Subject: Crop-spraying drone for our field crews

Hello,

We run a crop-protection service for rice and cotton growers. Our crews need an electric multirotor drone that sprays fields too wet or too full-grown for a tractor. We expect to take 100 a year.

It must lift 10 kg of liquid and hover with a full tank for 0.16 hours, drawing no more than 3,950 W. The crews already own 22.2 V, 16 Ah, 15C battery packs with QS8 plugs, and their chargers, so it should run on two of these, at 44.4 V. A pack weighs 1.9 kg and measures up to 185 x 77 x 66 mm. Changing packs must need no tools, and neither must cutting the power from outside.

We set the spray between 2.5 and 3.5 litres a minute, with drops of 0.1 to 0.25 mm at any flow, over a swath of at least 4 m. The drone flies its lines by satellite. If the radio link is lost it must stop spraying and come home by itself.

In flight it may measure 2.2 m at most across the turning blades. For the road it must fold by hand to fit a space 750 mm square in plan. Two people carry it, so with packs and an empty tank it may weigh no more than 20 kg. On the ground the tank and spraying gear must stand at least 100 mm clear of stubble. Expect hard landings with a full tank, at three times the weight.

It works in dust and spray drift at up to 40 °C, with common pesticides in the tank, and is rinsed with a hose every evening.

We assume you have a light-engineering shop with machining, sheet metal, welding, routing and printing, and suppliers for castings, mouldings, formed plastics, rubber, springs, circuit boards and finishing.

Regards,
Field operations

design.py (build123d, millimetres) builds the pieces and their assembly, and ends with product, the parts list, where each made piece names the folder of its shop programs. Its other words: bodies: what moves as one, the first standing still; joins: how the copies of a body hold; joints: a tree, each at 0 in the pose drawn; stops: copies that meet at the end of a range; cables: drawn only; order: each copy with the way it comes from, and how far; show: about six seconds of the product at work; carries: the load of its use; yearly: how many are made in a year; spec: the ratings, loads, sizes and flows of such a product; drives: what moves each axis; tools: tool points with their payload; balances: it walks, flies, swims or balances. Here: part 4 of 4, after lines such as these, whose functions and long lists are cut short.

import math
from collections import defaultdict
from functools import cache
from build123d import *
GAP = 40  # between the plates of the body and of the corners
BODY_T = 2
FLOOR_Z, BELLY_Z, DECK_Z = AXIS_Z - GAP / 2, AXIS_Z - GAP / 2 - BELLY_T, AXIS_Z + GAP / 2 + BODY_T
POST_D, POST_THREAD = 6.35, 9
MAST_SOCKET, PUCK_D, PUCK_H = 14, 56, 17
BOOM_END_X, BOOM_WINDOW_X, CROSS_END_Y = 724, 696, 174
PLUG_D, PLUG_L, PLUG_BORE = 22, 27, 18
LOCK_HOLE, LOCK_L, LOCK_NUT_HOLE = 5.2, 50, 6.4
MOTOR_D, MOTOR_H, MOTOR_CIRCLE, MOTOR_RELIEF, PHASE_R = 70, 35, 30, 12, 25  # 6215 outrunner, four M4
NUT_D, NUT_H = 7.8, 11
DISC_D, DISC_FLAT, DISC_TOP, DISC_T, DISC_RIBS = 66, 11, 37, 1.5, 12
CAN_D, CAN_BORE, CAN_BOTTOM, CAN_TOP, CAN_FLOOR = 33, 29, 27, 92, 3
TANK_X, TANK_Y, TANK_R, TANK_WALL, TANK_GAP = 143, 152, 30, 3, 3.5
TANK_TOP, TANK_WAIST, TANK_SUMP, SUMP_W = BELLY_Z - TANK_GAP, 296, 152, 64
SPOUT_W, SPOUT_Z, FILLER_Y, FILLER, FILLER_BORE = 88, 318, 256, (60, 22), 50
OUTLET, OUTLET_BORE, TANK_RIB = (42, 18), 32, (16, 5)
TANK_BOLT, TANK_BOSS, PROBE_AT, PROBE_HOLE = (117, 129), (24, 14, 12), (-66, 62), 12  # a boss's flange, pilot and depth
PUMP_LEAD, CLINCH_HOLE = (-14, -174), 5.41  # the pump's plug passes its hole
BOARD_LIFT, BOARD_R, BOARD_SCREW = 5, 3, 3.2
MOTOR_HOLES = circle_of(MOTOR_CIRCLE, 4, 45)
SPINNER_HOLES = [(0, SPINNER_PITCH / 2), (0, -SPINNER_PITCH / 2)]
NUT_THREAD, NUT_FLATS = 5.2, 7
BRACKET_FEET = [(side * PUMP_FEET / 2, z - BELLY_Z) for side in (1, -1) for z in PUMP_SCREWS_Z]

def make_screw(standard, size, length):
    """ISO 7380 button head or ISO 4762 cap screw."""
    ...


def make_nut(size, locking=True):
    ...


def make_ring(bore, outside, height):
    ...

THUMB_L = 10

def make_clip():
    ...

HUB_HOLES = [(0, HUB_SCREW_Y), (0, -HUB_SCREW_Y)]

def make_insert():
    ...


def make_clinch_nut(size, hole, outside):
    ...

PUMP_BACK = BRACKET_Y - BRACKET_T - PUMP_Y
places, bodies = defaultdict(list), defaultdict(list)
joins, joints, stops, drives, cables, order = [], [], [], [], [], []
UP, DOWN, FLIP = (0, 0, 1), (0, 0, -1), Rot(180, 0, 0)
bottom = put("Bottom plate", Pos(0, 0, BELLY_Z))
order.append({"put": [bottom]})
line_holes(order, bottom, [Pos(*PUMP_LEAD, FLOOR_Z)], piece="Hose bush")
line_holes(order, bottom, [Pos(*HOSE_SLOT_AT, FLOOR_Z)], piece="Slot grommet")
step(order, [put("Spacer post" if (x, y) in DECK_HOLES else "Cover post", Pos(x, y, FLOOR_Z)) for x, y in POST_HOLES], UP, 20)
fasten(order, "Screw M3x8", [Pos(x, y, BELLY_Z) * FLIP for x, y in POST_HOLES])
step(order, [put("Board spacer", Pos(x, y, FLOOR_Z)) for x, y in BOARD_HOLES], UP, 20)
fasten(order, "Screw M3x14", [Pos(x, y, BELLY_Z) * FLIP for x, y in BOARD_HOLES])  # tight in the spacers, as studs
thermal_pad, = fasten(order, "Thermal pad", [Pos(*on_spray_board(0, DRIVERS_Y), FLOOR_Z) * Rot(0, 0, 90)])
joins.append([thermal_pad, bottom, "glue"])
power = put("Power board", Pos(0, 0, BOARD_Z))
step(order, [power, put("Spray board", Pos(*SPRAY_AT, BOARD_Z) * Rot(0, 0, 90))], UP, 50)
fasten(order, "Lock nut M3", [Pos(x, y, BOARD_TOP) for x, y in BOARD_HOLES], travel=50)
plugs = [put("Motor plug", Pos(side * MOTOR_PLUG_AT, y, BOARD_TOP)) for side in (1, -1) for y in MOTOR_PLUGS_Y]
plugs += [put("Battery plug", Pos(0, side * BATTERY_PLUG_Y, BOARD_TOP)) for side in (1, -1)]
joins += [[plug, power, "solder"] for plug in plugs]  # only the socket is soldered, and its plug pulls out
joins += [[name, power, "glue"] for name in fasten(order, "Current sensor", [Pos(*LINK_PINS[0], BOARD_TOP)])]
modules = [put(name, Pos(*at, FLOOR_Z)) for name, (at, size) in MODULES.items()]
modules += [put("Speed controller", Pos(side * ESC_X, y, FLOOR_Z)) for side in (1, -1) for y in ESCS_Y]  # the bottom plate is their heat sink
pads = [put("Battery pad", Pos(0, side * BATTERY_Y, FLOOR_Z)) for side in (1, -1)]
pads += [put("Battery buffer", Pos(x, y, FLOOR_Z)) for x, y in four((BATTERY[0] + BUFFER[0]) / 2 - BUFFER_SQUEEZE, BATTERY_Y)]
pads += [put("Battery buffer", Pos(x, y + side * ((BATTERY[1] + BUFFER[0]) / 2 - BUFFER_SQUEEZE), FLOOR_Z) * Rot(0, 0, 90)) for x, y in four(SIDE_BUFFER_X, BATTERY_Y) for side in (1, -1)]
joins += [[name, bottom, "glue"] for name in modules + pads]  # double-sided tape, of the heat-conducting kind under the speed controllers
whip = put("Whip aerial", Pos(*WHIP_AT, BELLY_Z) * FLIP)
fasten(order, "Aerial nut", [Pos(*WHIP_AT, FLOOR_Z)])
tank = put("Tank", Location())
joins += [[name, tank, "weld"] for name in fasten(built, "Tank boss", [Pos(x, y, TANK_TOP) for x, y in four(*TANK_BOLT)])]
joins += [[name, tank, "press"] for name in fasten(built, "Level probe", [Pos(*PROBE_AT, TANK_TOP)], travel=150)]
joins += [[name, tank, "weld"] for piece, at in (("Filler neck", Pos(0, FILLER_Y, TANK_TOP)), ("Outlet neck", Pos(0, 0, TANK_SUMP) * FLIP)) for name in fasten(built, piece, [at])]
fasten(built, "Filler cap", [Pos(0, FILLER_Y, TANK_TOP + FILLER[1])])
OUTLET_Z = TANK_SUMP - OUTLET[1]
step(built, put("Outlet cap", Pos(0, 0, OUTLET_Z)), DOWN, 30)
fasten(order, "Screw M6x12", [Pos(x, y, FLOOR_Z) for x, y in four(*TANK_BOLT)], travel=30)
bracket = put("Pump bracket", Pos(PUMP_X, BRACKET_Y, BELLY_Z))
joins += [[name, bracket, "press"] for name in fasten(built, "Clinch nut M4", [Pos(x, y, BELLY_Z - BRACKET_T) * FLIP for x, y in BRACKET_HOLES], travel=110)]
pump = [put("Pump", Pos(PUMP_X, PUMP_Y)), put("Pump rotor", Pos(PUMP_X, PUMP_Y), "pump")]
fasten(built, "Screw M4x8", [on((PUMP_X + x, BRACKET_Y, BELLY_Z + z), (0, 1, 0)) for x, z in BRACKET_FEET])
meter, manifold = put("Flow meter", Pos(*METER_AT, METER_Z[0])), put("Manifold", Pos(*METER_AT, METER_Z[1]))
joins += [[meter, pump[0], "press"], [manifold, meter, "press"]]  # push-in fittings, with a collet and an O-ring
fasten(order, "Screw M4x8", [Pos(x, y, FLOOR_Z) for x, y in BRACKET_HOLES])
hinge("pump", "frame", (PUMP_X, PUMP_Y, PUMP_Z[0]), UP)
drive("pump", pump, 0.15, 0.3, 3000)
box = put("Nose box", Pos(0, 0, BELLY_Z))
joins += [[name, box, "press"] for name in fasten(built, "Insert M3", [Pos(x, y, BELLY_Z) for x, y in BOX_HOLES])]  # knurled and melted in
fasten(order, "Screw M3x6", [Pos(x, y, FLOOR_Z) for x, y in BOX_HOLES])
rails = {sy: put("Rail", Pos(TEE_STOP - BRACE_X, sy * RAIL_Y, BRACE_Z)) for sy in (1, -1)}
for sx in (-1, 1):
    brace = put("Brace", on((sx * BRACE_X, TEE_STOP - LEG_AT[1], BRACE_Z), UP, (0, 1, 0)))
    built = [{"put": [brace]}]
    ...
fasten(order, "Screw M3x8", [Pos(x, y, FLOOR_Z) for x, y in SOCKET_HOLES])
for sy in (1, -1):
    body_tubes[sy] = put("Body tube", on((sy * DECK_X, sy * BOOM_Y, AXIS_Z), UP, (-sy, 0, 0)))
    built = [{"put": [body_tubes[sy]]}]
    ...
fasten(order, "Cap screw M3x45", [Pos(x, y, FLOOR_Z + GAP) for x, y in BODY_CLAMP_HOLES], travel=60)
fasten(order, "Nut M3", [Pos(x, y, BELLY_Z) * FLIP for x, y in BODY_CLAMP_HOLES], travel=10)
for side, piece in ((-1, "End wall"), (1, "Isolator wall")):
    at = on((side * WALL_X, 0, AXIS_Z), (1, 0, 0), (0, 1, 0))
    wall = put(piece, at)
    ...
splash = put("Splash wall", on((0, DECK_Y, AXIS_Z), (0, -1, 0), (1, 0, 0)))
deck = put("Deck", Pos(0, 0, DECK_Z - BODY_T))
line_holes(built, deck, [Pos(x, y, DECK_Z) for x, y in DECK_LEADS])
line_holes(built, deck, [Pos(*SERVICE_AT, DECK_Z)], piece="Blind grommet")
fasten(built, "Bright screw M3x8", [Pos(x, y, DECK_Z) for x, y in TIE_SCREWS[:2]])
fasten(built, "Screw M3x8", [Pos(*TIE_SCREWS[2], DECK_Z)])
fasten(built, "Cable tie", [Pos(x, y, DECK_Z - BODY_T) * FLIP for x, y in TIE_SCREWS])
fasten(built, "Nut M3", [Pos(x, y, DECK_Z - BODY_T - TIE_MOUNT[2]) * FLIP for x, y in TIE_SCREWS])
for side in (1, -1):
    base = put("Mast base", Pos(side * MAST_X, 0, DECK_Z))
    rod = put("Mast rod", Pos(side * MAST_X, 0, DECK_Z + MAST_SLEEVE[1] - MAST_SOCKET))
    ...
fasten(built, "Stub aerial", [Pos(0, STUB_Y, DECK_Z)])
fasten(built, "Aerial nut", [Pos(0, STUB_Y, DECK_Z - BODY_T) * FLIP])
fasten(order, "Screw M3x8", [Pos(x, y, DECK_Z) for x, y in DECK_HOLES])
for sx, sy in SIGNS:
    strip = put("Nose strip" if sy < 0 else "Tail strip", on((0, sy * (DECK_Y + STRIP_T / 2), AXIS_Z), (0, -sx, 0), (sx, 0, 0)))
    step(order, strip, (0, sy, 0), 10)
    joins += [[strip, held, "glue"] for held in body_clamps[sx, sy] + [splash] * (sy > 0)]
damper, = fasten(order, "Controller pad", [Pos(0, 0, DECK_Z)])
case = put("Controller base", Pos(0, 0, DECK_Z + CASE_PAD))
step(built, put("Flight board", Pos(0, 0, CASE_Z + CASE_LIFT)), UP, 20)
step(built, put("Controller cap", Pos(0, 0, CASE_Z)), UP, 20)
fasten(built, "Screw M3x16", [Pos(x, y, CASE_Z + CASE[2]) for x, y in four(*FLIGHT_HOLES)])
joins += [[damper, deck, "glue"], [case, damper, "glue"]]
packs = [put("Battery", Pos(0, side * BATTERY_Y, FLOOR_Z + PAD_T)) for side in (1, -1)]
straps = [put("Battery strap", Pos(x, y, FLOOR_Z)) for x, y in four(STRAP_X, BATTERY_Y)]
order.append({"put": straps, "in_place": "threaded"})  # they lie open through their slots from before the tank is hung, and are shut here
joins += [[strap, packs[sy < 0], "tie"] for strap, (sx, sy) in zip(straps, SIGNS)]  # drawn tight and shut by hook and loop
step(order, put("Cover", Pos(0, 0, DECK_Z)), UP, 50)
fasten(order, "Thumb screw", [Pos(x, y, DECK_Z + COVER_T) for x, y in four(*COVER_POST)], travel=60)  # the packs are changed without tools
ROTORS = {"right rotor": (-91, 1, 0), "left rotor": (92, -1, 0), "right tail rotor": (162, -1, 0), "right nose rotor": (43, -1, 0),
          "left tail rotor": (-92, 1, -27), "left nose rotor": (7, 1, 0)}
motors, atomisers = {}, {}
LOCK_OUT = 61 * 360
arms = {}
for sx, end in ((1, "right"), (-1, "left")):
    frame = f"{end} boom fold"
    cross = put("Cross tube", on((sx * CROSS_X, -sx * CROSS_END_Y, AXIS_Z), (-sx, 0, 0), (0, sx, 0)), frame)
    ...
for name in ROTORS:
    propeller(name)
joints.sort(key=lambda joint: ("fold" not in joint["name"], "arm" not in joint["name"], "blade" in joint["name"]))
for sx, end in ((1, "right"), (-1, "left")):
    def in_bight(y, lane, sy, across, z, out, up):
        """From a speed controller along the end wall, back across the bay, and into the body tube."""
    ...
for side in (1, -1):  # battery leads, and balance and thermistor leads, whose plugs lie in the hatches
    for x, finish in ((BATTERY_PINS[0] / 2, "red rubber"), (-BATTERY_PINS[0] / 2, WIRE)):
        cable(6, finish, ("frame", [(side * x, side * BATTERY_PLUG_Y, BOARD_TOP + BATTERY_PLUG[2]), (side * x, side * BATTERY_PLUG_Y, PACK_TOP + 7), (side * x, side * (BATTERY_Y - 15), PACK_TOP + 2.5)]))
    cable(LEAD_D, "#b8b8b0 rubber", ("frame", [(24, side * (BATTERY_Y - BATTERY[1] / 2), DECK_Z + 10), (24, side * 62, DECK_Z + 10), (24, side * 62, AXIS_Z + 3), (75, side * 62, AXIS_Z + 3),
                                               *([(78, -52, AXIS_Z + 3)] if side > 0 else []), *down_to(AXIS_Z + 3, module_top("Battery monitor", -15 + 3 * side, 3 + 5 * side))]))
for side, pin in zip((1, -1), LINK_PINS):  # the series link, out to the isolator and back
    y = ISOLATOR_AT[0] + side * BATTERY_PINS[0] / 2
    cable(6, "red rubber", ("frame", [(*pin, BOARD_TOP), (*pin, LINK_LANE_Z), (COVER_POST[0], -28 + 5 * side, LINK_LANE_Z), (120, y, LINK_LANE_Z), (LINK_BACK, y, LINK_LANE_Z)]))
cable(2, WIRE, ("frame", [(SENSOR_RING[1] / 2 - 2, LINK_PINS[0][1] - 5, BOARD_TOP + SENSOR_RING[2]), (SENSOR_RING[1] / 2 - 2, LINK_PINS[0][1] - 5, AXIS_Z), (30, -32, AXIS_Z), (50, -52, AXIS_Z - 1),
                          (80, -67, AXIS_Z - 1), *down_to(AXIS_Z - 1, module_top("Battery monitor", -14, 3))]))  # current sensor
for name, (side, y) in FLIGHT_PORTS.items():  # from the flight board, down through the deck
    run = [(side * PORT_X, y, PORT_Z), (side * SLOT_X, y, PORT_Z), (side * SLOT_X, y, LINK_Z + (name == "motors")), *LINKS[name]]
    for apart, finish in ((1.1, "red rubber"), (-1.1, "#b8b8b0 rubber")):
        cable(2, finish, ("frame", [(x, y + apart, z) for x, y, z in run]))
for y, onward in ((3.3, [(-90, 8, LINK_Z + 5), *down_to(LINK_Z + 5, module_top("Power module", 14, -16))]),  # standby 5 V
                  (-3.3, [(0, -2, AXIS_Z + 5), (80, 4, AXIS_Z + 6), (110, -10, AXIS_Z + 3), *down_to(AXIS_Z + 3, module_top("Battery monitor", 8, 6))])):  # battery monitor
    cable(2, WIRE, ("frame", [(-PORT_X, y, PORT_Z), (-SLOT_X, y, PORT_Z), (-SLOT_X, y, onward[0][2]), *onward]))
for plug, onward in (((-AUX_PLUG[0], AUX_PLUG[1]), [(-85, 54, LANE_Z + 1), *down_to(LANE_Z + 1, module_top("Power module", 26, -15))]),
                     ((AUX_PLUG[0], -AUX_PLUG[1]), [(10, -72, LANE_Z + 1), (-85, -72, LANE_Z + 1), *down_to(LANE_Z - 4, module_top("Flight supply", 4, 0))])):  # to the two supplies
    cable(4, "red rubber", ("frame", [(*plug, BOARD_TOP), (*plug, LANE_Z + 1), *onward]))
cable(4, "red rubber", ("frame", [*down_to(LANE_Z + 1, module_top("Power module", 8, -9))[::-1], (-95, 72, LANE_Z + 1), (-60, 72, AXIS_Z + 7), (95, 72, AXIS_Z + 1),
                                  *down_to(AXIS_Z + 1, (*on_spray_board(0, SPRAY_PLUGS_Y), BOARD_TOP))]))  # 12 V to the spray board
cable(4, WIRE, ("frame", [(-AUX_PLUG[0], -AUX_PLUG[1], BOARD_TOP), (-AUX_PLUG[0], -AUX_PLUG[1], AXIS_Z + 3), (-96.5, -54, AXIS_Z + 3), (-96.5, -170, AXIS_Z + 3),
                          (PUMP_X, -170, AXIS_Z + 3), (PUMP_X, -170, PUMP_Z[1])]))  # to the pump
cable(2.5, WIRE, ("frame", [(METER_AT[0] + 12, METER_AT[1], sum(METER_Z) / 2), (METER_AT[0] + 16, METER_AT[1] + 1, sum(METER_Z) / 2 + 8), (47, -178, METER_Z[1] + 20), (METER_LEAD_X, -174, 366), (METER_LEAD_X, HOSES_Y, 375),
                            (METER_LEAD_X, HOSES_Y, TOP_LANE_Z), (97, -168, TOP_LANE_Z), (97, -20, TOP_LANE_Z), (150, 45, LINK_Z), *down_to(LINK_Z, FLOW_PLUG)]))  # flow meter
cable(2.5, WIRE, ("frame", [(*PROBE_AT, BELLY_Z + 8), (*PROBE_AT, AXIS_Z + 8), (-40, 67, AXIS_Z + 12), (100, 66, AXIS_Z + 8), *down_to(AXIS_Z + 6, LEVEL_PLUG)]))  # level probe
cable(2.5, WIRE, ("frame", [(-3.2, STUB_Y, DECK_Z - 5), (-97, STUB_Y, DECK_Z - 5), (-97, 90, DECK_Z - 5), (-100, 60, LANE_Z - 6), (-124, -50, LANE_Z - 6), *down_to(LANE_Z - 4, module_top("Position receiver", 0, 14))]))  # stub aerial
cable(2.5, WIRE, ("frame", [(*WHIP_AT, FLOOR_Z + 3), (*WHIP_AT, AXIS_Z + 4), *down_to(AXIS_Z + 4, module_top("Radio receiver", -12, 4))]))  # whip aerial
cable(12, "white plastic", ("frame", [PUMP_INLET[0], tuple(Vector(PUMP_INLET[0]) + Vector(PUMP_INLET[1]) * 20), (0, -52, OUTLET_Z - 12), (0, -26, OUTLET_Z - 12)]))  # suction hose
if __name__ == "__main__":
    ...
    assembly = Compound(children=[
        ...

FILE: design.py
        *[at * make_screw("ISO7380", 3, 8) for at in places["Bright screw M3x8"]],  # Bright screw M3x8
        *[at * make_screw("ISO7380", 3, 10) for at in places["Screw M3x10"]],  # Screw M3x10
        *[at * make_screw("ISO7380", 3, 14) for at in places["Screw M3x14"]],  # Screw M3x14
        *[at * make_screw("ISO7380", 3, 16) for at in places["Screw M3x16"]],  # Screw M3x16
        *[at * make_screw("ISO7380", 4, 8) for at in places["Screw M4x8"]],  # Screw M4x8
        *[at * make_screw("ISO7380", 4, 10) for at in places["Screw M4x10"]],  # Screw M4x10
        *[at * make_screw("ISO7380", 4, 18) for at in places["Screw M4x18"]],  # Screw M4x18
        *[at * make_screw("ISO7380", 6, 12) for at in places["Screw M6x12"]],  # Screw M6x12
        *[at * make_screw("ISO4762", 2, 6) for at in places["Cap screw M2x6"]],  # Cap screw M2x6
        *[at * make_screw("ISO4762", 3, 5) for at in places["Cap screw M3x5"]],  # Cap screw M3x5
        *[at * make_screw("ISO4762", 3, 12) for at in places["Cap screw M3x12"]],  # Cap screw M3x12
        *[at * make_screw("ISO4762", 3, 14) for at in places["Cap screw M3x14"]],  # Cap screw M3x14
        *[at * make_screw("ISO4762", 3, 45) for at in places["Cap screw M3x45"]],  # Cap screw M3x45
        *[at * make_ring(5.3, 10, 1) for at in places["Washer M5"]],  # Washer M5
        *[at * make_nut(3) for at in places["Lock nut M3"]],  # Lock nut M3
        *[at * make_nut(3, False) for at in places["Nut M3"]],  # Nut M3
        *[at * make_clip() for at in places["Pin clip"]],  # Pin clip
        *[at * make_clinch_nut(4, CLINCH_HOLE, 7.9) for at in places["Clinch nut M4"]],  # Clinch nut M4
        *[at * make_clinch_nut(5, LOCK_NUT_HOLE, 8.7) for at in places["Clinch nut M5"]],  # Clinch nut M5
        *[at * make_insert() for at in places["Insert M3"]],  # Insert M3
    ])

LAMINATE, ALLOY, SHEET = "phenolic laminate", "aluminium 6061-T6", "aluminium 5052-H32"
CARBON, TUBE_GREY, BLACK, RED, BRIGHT = "#26282b plastic", "#2e2e2f anodised aluminium", "#19191b anodised aluminium", "#a3162b anodised aluminium", "aluminium"
MOTOR = "brushless outrunner motor 6215, 170 rpm/V, 48 V, 1900 W peak"
SPINNER = "sealed coreless DC motor 12 V 15 W, 12 mN m at 8000 rpm, 12000 rpm free, with flatted M4 arbor"
PUMP = "brushless motor 48 V 60 W with diaphragm pump head and push-in ports, 5 L/min, 3.5 bar, IP67"
LATCH = "over-centre draw latch 45 mm with safety catch, 2500 N, stainless"
LOOP_KEY = "QS8-S anti-spark panel socket with loop key, 110 A, 300 A peak"


def thread(male, size, pitch, start, length, axis=2):
    return {"male": male, "d": size, "pitch": pitch, "from": list(start), "to": [v + length * (k == axis) for k, v in enumerate(start)]}


def spin(turns):
    """The rotors each in their own sense, with the pump, and the atomisers in the sense that tightens their nuts."""
    return {**{name: hand * 360 * turns for name, (angle, hand, swung) in ROTORS.items()}, **{name: -720 * turns for name in [*atomisers, "pump"]}}


def setting(word, value):
    return {joint["name"]: value for joint in joints if joint["name"].endswith(word)}


product = {
    "name": "Six-rotor crop-spraying drone",
    "yearly": 100,
    "pieces": {
        "Deck": {"folder": "deck", "material": LAMINATE, "finish": CARBON},
        "Bottom plate": {"folder": "bottom_plate", "material": ALLOY, "finish": TUBE_GREY},
        "End wall": {"folder": "end_wall", "material": LAMINATE, "finish": CARBON},
        "Isolator wall": {"folder": "isolator_wall", "material": LAMINATE, "finish": CARBON},
        "Splash wall": {"folder": "splash_wall", "material": LAMINATE, "finish": CARBON},
        "Nose strip": {"folder": "side_strip", "material": SHEET, "finish": RED},
        "Tail strip": {"folder": "side_strip", "material": SHEET, "finish": BLACK},
        "Tube clamp": {"folder": "tube_clamp", "material": ALLOY, "finish": BLACK},
        "Spacer post": {"folder": "spacer_post", "material": ALLOY, "finish": BLACK},
        "Body tube": {"folder": "body_tube", "material": ALLOY, "finish": TUBE_GREY},
        "Body window bush": {"folder": "body_window_bush", "material": "PA12", "finish": "black plastic"},
        "Cross window bush": {"folder": "cross_window_bush", "material": "PA12", "finish": "black plastic"},
        "Window bush": {"folder": "window_bush", "material": "PA12", "finish": "black plastic"},
        "Cover": {"folder": "cover", "material": "ASA", "finish": "#1d1d1e plastic"},
        "Mast base": {"folder": "mast_base", "material": ALLOY, "finish": BLACK},
        "Mast rod": {"folder": "mast_rod", "material": "aluminium 7075-T6", "finish": BLACK},
        "Battery pad": {"folder": "battery_pad", "material": "foam", "finish": "black foam"},
        "Battery buffer": {"folder": "battery_buffer", "material": "foam", "finish": "black foam"},
        "Inner fold block": {"folder": "inner_fold_block", "material": ALLOY, "finish": BRIGHT},
        "Outer fold block": {"folder": "outer_fold_block", "material": ALLOY, "finish": BRIGHT},
        "Hinge pin": {"folder": "hinge_pin", "material": "stainless steel 303", "finish": "stainless steel"},
        "Boom": {"folder": "boom", "material": ALLOY, "finish": TUBE_GREY},
        "Cross tube": {"folder": "cross_tube", "material": ALLOY, "finish": TUBE_GREY},
        "Corner plate": {"folder": "corner_plate", "material": ALLOY, "finish": TUBE_GREY},
        "Lower corner plate": {"folder": "lower_corner_plate", "material": ALLOY, "finish": TUBE_GREY},
        "Corner wall": {"folder": "corner_wall", "material": LAMINATE, "finish": CARBON},
        "Corner cheek": {"folder": "corner_cheek", "material": LAMINATE, "finish": CARBON},
        "Boom plug": {"folder": "boom_plug", "material": ALLOY, "finish": BLACK},
        "Arm knuckle": {"folder": "arm_knuckle", "material": ALLOY, "finish": BLACK},
        "Pivot bush": {"folder": "pivot_bush", "material": "phosphor bronze", "finish": "bronze"},
        "Arm tube": {"folder": "arm_tube", "material": ALLOY, "finish": TUBE_GREY},
        "Nose mount": {"folder": "arm_mount", "material": ALLOY, "finish": RED},
        "Tail mount": {"folder": "arm_mount", "material": ALLOY, "finish": BLACK},
        "Mount lid": {"folder": "mount_lid", "material": SHEET, "finish": BLACK},
        "Drop flange": {"folder": "drop_flange", "material": ALLOY, "finish": BLACK},
        "Motor plate": {"folder": "motor_plate", "material": ALLOY, "finish": BLACK},
        "End pod": {"folder": "end_pod", "material": ALLOY, "finish": BLACK},
        "Hub": {"folder": "hub", "material": ALLOY, "finish": RED},
        "Hub cap": {"folder": "hub_cap", "material": ALLOY, "finish": RED},
        "Blade sleeve": {"folder": "blade_sleeve", "material": "stainless steel 303", "finish": "stainless steel"},
        "Left blade": {"folder": "left_blade", "material": "PA6-GF30", "finish": "#8f9492 plastic"},
        "Right blade": {"folder": "right_blade", "material": "PA6-GF30", "finish": "#8f9492 plastic"},
        "Long drop tube": {"folder": "long_drop_tube", "material": ALLOY, "finish": BLACK},
        "Short drop tube": {"folder": "short_drop_tube", "material": ALLOY, "finish": BLACK},
        "Atomiser cap": {"folder": "atomiser_cap", "material": ALLOY, "finish": BLACK},
        "Atomiser can": {"folder": "atomiser_can", "material": ALLOY, "finish": BLACK},
        "Feed pipe": {"folder": "feed_pipe", "material": "stainless steel 316", "finish": "stainless steel"},
        "Atomiser disc": {"folder": "atomiser_disc", "material": "PP", "finish": "#262627 plastic"},
        "Disc guard": {"folder": "disc_guard", "material": "PA12", "finish": "#262627 plastic"},
        "Nose nut": {"folder": "nose_nut", "material": ALLOY, "finish": BLACK},
        "Leg socket": {"folder": "leg_socket", "material": ALLOY, "finish": BRIGHT},
        "Leg": {"folder": "leg", "material": ALLOY, "finish": TUBE_GREY},
        "Brace": {"folder": "brace", "material": ALLOY, "finish": TUBE_GREY},
        "Rail": {"folder": "rail", "material": ALLOY, "finish": TUBE_GREY},
        "Leg tee": {"folder": "leg_tee", "material": "PA12", "finish": "black plastic"},
        "Rail tee": {"folder": "rail_tee", "material": "PA12", "finish": "black plastic"},
        "Tank": {"folder": "tank", "material": "HDPE", "finish": "white plastic"},
        "Pump bracket": {"folder": "pump_bracket", "material": SHEET, "finish": BLACK},
        "Nose box": {"folder": "nose_box", "material": "PA12", "finish": "#1d1d1e plastic"},
        "Power board": {"folder": "power_board", "material": "FR4", "finish": "black plastic"},
        "Spray board": {"folder": "spray_board", "material": "FR4", "finish": "green plastic"},
        "Flight board": {"folder": "flight_board", "material": "FR4", "finish": "green plastic"},
        "Controller base": {"folder": "controller_base", "material": ALLOY, "finish": BRIGHT},
        "Controller cap": {"folder": "controller_cap", "material": ALLOY, "finish": BRIGHT},
        "Controller pad": {"folder": "controller_pad", "material": "foam", "finish": "black foam"},
        "Motor base": dict(bought=MOTOR, finish=BLACK, grams=30, threads=[thread(False, 4, 0.7, (x, y, 0), 6) for x, y in MOTOR_HOLES]),
        "Motor stator": dict(bought=MOTOR, finish="steel", grams=120),
        "Motor winding": dict(bought=MOTOR, finish="copper", grams=65),
        "Motor bell": dict(bought=MOTOR, finish=BLACK, grams=70, threads=[thread(False, 3, 0.5, (x, y, MOTOR_H), -7.5) for x, y in HUB_HOLES]),
        "Motor magnets": dict(bought=MOTOR, finish="nickel", grams=34),
        "Motor shaft": dict(bought=MOTOR, finish="steel", grams=14),
        "Motor bearing outer ring": dict(bought=MOTOR, finish="steel", grams=3),
        "Motor bearing inner ring": dict(bought=MOTOR, finish="steel", grams=1),
        "Speed controller": dict(bought="potted brushless speed controller 12S 60 A with short-circuit trip, 66.5 x 38.5 x 18.7, IP55", finish=BLACK, grams=58),  # without its leads
        "Thermal pad": dict(bought="self-adhesive soft silicone thermal pad 3 W/mK, insulating, 36 x 14 x 6", finish="#8d949c rubber", grams=9, material="silicone"),
        "Atomiser motor": dict(bought=SPINNER, finish="steel", grams=26, threads=[thread(False, 2, 0.4, (x, y, CAN_BOTTOM + CAN_FLOOR), 4.5) for x, y in SPINNER_HOLES]),
        "Atomiser rotor": dict(bought=SPINNER, finish="copper", grams=16, threads=[thread(True, 4, 0.7, (0, 0, NUT_H + DISC_T), 0.7 - NUT_THREAD - DISC_T)]),
        "Atomiser plug": dict(bought="XT30 plug and socket, 15 A", finish="#d9b02a plastic", grams=3),
        "Motor plug": dict(bought="MR60 three-pole plug and socket, 60 A peak", finish="#d9b02a plastic", grams=10),
        "Battery plug": dict(bought="QS8-S anti-spark plug and socket, 110 A, 300 A peak", finish="black plastic", grams=30),
        "Battery": dict(bought="lithium polymer battery 6S 22.2 V 16 Ah 15C with protection board and thermistor", finish="#20304f plastic", grams=1900),
        "Battery strap": dict(bought="hook-and-loop strap 20 mm", finish="black fabric", grams=6, material="fabric", flexible=True),
        "Power module": dict(bought="potted step-down module 60 V to 12 V 10 A and 5 V 3 A, fused", finish=BLACK, grams=75),
        "Flight supply": dict(bought="potted step-down module 60 V to 5 V 3 A", finish="black plastic", grams=14),
        "Battery monitor": dict(bought="potted battery monitor with two galvanically isolated 6-cell inputs, for two thermistors and a current sensor, 5 V, serial output", finish="black plastic", grams=18),
        "Current sensor": dict(bought="Hall current sensor ring 300 A, 5 V, 12 mm bore", finish="#2451a8 plastic", grams=6),
        "Isolator socket": dict(bought=LOOP_KEY, finish="black plastic", grams=16),
        "Isolator key": dict(bought=LOOP_KEY, finish="#c0281e plastic", grams=20),
        "Window gauze": dict(bought="self-adhesive water-repellent vent gauze 28 x 22", finish="black fabric", grams=0.1, material="fabric"),
        "Slot gauze": dict(bought="self-adhesive water-repellent vent gauze 36 x 11", finish="black fabric", grams=0.1, material="fabric"),
        "Position receiver": dict(bought="two-antenna RTK receiver with correction radio, 5 V", finish=BRIGHT, grams=40),
        "Radio receiver": dict(bought="control and telemetry receiver 2.4 GHz, 5 V", finish="black plastic", grams=15),
        "Satellite antenna": dict(bought="satellite antenna puck 56 mm", finish="#2a2c2e plastic", grams=30),
        "Stub aerial": dict(bought="stub aerial 433 MHz with 1/4-36 bulkhead socket", finish="black plastic", grams=25, threads=[thread(True, 6.35, 0.706, (0, 0, 0), -BODY_T - 3)]),
        "Whip aerial": dict(bought="whip aerial 2.4 GHz with 1/4-36 bulkhead socket", finish="black plastic", grams=8, threads=[thread(True, 6.35, 0.706, (0, 0, 0), -BODY_T - 3)]),
        "Aerial nut": dict(bought="bulkhead nut 1/4-36", finish="brass", grams=0.4, threads=[thread(False, 6.35, 0.706, (0, 0, 0), 2)]),
        "Pump": dict(bought=PUMP, finish="black plastic", grams=290, threads=[thread(False, 4, 0.7, (x, PUMP_BACK, BELLY_Z + z), -7, axis=1) for x, z in BRACKET_FEET]),
        "Pump rotor": dict(bought=PUMP, finish="steel", grams=100),
        "Flow meter": dict(bought="turbine flow meter 0.3 to 6 L/min, 5 V, push-in ends", finish="white plastic", grams=25),
        "Manifold": dict(bought="push-in manifold, one 8 mm inlet to four 6 mm outlets, FKM seals", finish="black plastic", grams=18),
        "Level probe": dict(bought="capacitive level probe 5 V in a rubber bung", finish="black plastic", grams=18, material="rubber"),
        "Filler neck": dict(bought="spin-weld tank neck 60 x 4", finish="white plastic", grams=20, material="HDPE", threads=[thread(True, FILLER[0], 4, (0, 0, FILLER[1]), -17)]),
        "Outlet neck": dict(bought="spin-weld tank neck 42 x 3", finish="white plastic", grams=11, material="HDPE", threads=[thread(True, OUTLET[0], 3, (0, 0, OUTLET[1]), -14)]),
        "Filler cap": dict(bought="vented tank cap 60 x 4 with FKM seal", finish="black plastic", grams=26, threads=[thread(False, FILLER[0], 4, (0, 0, 0), -16)]),
        "Outlet cap": dict(bought="tank outlet cap 42 x 3 with FKM seal, strainer and 12 mm push-in elbow", finish="#55585c plastic", grams=20, threads=[thread(False, OUTLET[0], 3, (0, 0, 0), 13)]),
        "Tank boss": dict(bought="spin-weld tank boss with a blind stainless M6 insert", finish="white plastic", grams=7, material="HDPE", threads=[thread(False, 6, 1, (0, 0, TANK_GAP), 3 - TANK_BOSS[2] - TANK_GAP)]),
        "Foot": dict(bought="rubber ball foot for 16 mm tube", finish="black rubber", grams=3, material="rubber"),
        "Latch base": dict(bought=LATCH, finish="chrome", grams=6),
        "Latch lever": dict(bought=LATCH, finish="chrome", grams=11),
        "Latch keeper": dict(bought="keeper for a draw latch, stainless", finish="chrome", grams=3),
        "Cable bush": dict(bought="rubber grommet for a 17 mm hole, 9 long", finish="black rubber", grams=0.5, material="rubber"),
        "Hose bush": dict(bought="rubber grommet for a 17 mm hole, 3 long", finish="black rubber", grams=0.3, material="rubber"),
        "Lead bush": dict(bought="rubber sleeve grommet for a 4.5 mm hole, 7.5 long", finish="black rubber", grams=0.1, material="rubber"),
        "Grommet": dict(bought="rubber grommet for a 6 mm hole in a wall of up to 2 mm", finish="black rubber", grams=0.1, material="rubber"),
        "Disc spring": dict(bought="disc spring DIN 2093 C 16 x 8.2 x 0.4, stainless", finish="stainless steel", grams=0.5, flexible=True),
        "Long grommet": dict(bought="rubber sleeve grommet for a 9.5 mm hole, 4.5 long", finish="black rubber", grams=0.2, material="rubber"),
        "Slot grommet": dict(bought="oblong rubber grommet for a 43 x 10 slot", finish="black rubber", grams=0.5, material="rubber"),
        "Blind grommet": dict(bought="blind rubber grommet for a 12 mm hole", finish="black rubber", grams=0.4, material="rubber"),
        "Cable tie": dict(bought="nylon cable tie with an M3 screw eye", finish="black plastic", grams=0.4, material="PA6"),
        "Hose union": dict(bought="push-in anti-drip check valve 0.5 bar with 1.2 mm orifice, 6 mm hose to 4 mm pipe, FKM seals", finish="#55585c plastic", grams=5),
        "Blade washer": dict(bought="nylon shim washer 8.2 x 17 x 0.5", finish="white plastic", grams=0.1, material="PA6"),
        "Wing screw": dict(bought="wing screw M5 x 50 with plain shank and nylon locking patch, stainless", finish="chrome", grams=11, threads=[thread(True, 5, 0.8, (0, 0, -LOCK_L), 14)]),
        "Thumb screw": dict(bought="captive knurled thumb screw M3 x 10, stainless", finish="#1c1c1e stainless steel", grams=2.5, threads=[thread(True, 3, 0.5, (0, 0, -THUMB_L), 7)]),
        "Cover post": dict(bought="hexagon spacer M3 x 40, stainless, tapped at both ends", finish="stainless steel", grams=6,
                           threads=[thread(False, 3, 0.5, (0, 0, 0), POST_THREAD), thread(False, 3, 0.5, (0, 0, GAP), -POST_THREAD)]),
        "Board spacer": dict(bought="hexagon spacer M3 x 5, tapped through", finish="brass", grams=0.8, threads=[thread(False, 3, 0.5, (0, 0, 0), BOARD_LIFT)]),
        "Clamp screw": {"bought": "ISO4762 M3x50", "finish": "#1c1c1e stainless steel"},

        "Screw M3x4": {"bought": "ISO7380 M3x4", "finish": "stainless steel"},
        "Screw M3x6": {"bought": "ISO7380 M3x6", "finish": "stainless steel"},
        "Screw M3x8": {"bought": "ISO7380 M3x8", "finish": "#1c1c1e stainless steel"},
        "Bright screw M3x8": {"bought": "ISO7380 M3x8", "finish": "stainless steel"},
        "Screw M3x10": {"bought": "ISO7380 M3x10", "finish": "#1c1c1e stainless steel"},
        "Screw M3x14": {"bought": "ISO7380 M3x14", "finish": "#1c1c1e stainless steel"},
        "Screw M3x16": {"bought": "ISO7380 M3x16", "finish": "#1c1c1e stainless steel"},
        "Screw M4x8": {"bought": "ISO7380 M4x8", "finish": "#1c1c1e stainless steel"},
        "Screw M4x10": {"bought": "ISO7380 M4x10", "finish": "#1c1c1e stainless steel"},
        "Screw M4x18": {"bought": "ISO7380 M4x18", "finish": "stainless steel"},
        "Screw M6x12": {"bought": "ISO7380 M6x12", "finish": "#1c1c1e stainless steel"},
        "Cap screw M2x6": {"bought": "ISO4762 M2x6", "finish": "#1c1c1e stainless steel"},
        "Cap screw M3x5": {"bought": "ISO4762 M3x5", "finish": "#1c1c1e stainless steel"},
        "Cap screw M3x12": {"bought": "ISO4762 M3x12", "finish": "#1c1c1e stainless steel"},
        "Cap screw M3x14": {"bought": "ISO4762 M3x14", "finish": "#1c1c1e stainless steel"},
        "Cap screw M3x45": {"bought": "ISO4762 M3x45", "finish": "#1c1c1e stainless steel"},
        "Washer M5": {"bought": "ISO7089 M5", "finish": "stainless steel"},
        "Lock nut M3": {"bought": "ISO10511 M3", "finish": "stainless steel"},
        "Nut M3": {"bought": "ISO4032 M3", "finish": "stainless steel"},
        "Pin clip": {"bought": "DIN6799 4", "finish": "stainless steel"},
        "Clinch nut M4": {"bought": "CLINCH M4", "finish": "stainless steel"},
        "Clinch nut M5": {"bought": "CLINCH M5", "finish": "stainless steel"},
        "Insert M3": {"bought": "INSERT M3x4", "finish": "brass"},
    },
    "bodies": dict(bodies),
    "joins": joins,
    "joints": joints,
    "stops": stops,
    "drives": drives,
    "tools": [{"on": tank, "at": [0, 0, TANK_WAIST], "payload_kg": 10}],
    "carries": [{"on": [tank], "newtons": 112}],  # filled to the brim
    "balances": True,
    "cables": cables,
    "order": order,
    "show": [
        {"move": {"right rotor": 90, "left rotor": 90, **{arm.replace("arm", "rotor"): across for sx, sy, arm, at, across in arms.values()},
                  "left tail rotor blade 2": -ROTORS["left tail rotor"][2]}, "seconds": 0.4},
        {"move": setting("lock", LOCK_OUT), "seconds": 0.5},
        {"move": setting("arm", 33), "seconds": 1},
        {"move": setting("arm", 0), "seconds": 1},
        {"move": setting("lock", 0), "seconds": 0.4},
        {"move": spin(5), "seconds": 3.5, "steady": True},
    ],
    "spec": {
        "grams": 14400,
        "size": [2 * (BOOM_END_X + PLUG_L), None, PUCK_Z + PUCK_H],
        "volts": 44.4, "watts": 3950, "run_hours": 0.16,  # hovering with a full tank
        "loads": [{"on": mount, "newtons": 85, "way": UP} for mount in ("Nose mount-1", "Motor plate-1")],  # a rotor's thrust at the motor's peak torque
        "flows": [{"of": "water", "bar": 0, "in": [0, FILLER_Y, TANK_TOP + 10], "out": [0, -22, OUTLET_Z - 12], "bore": 7}],
    },
}
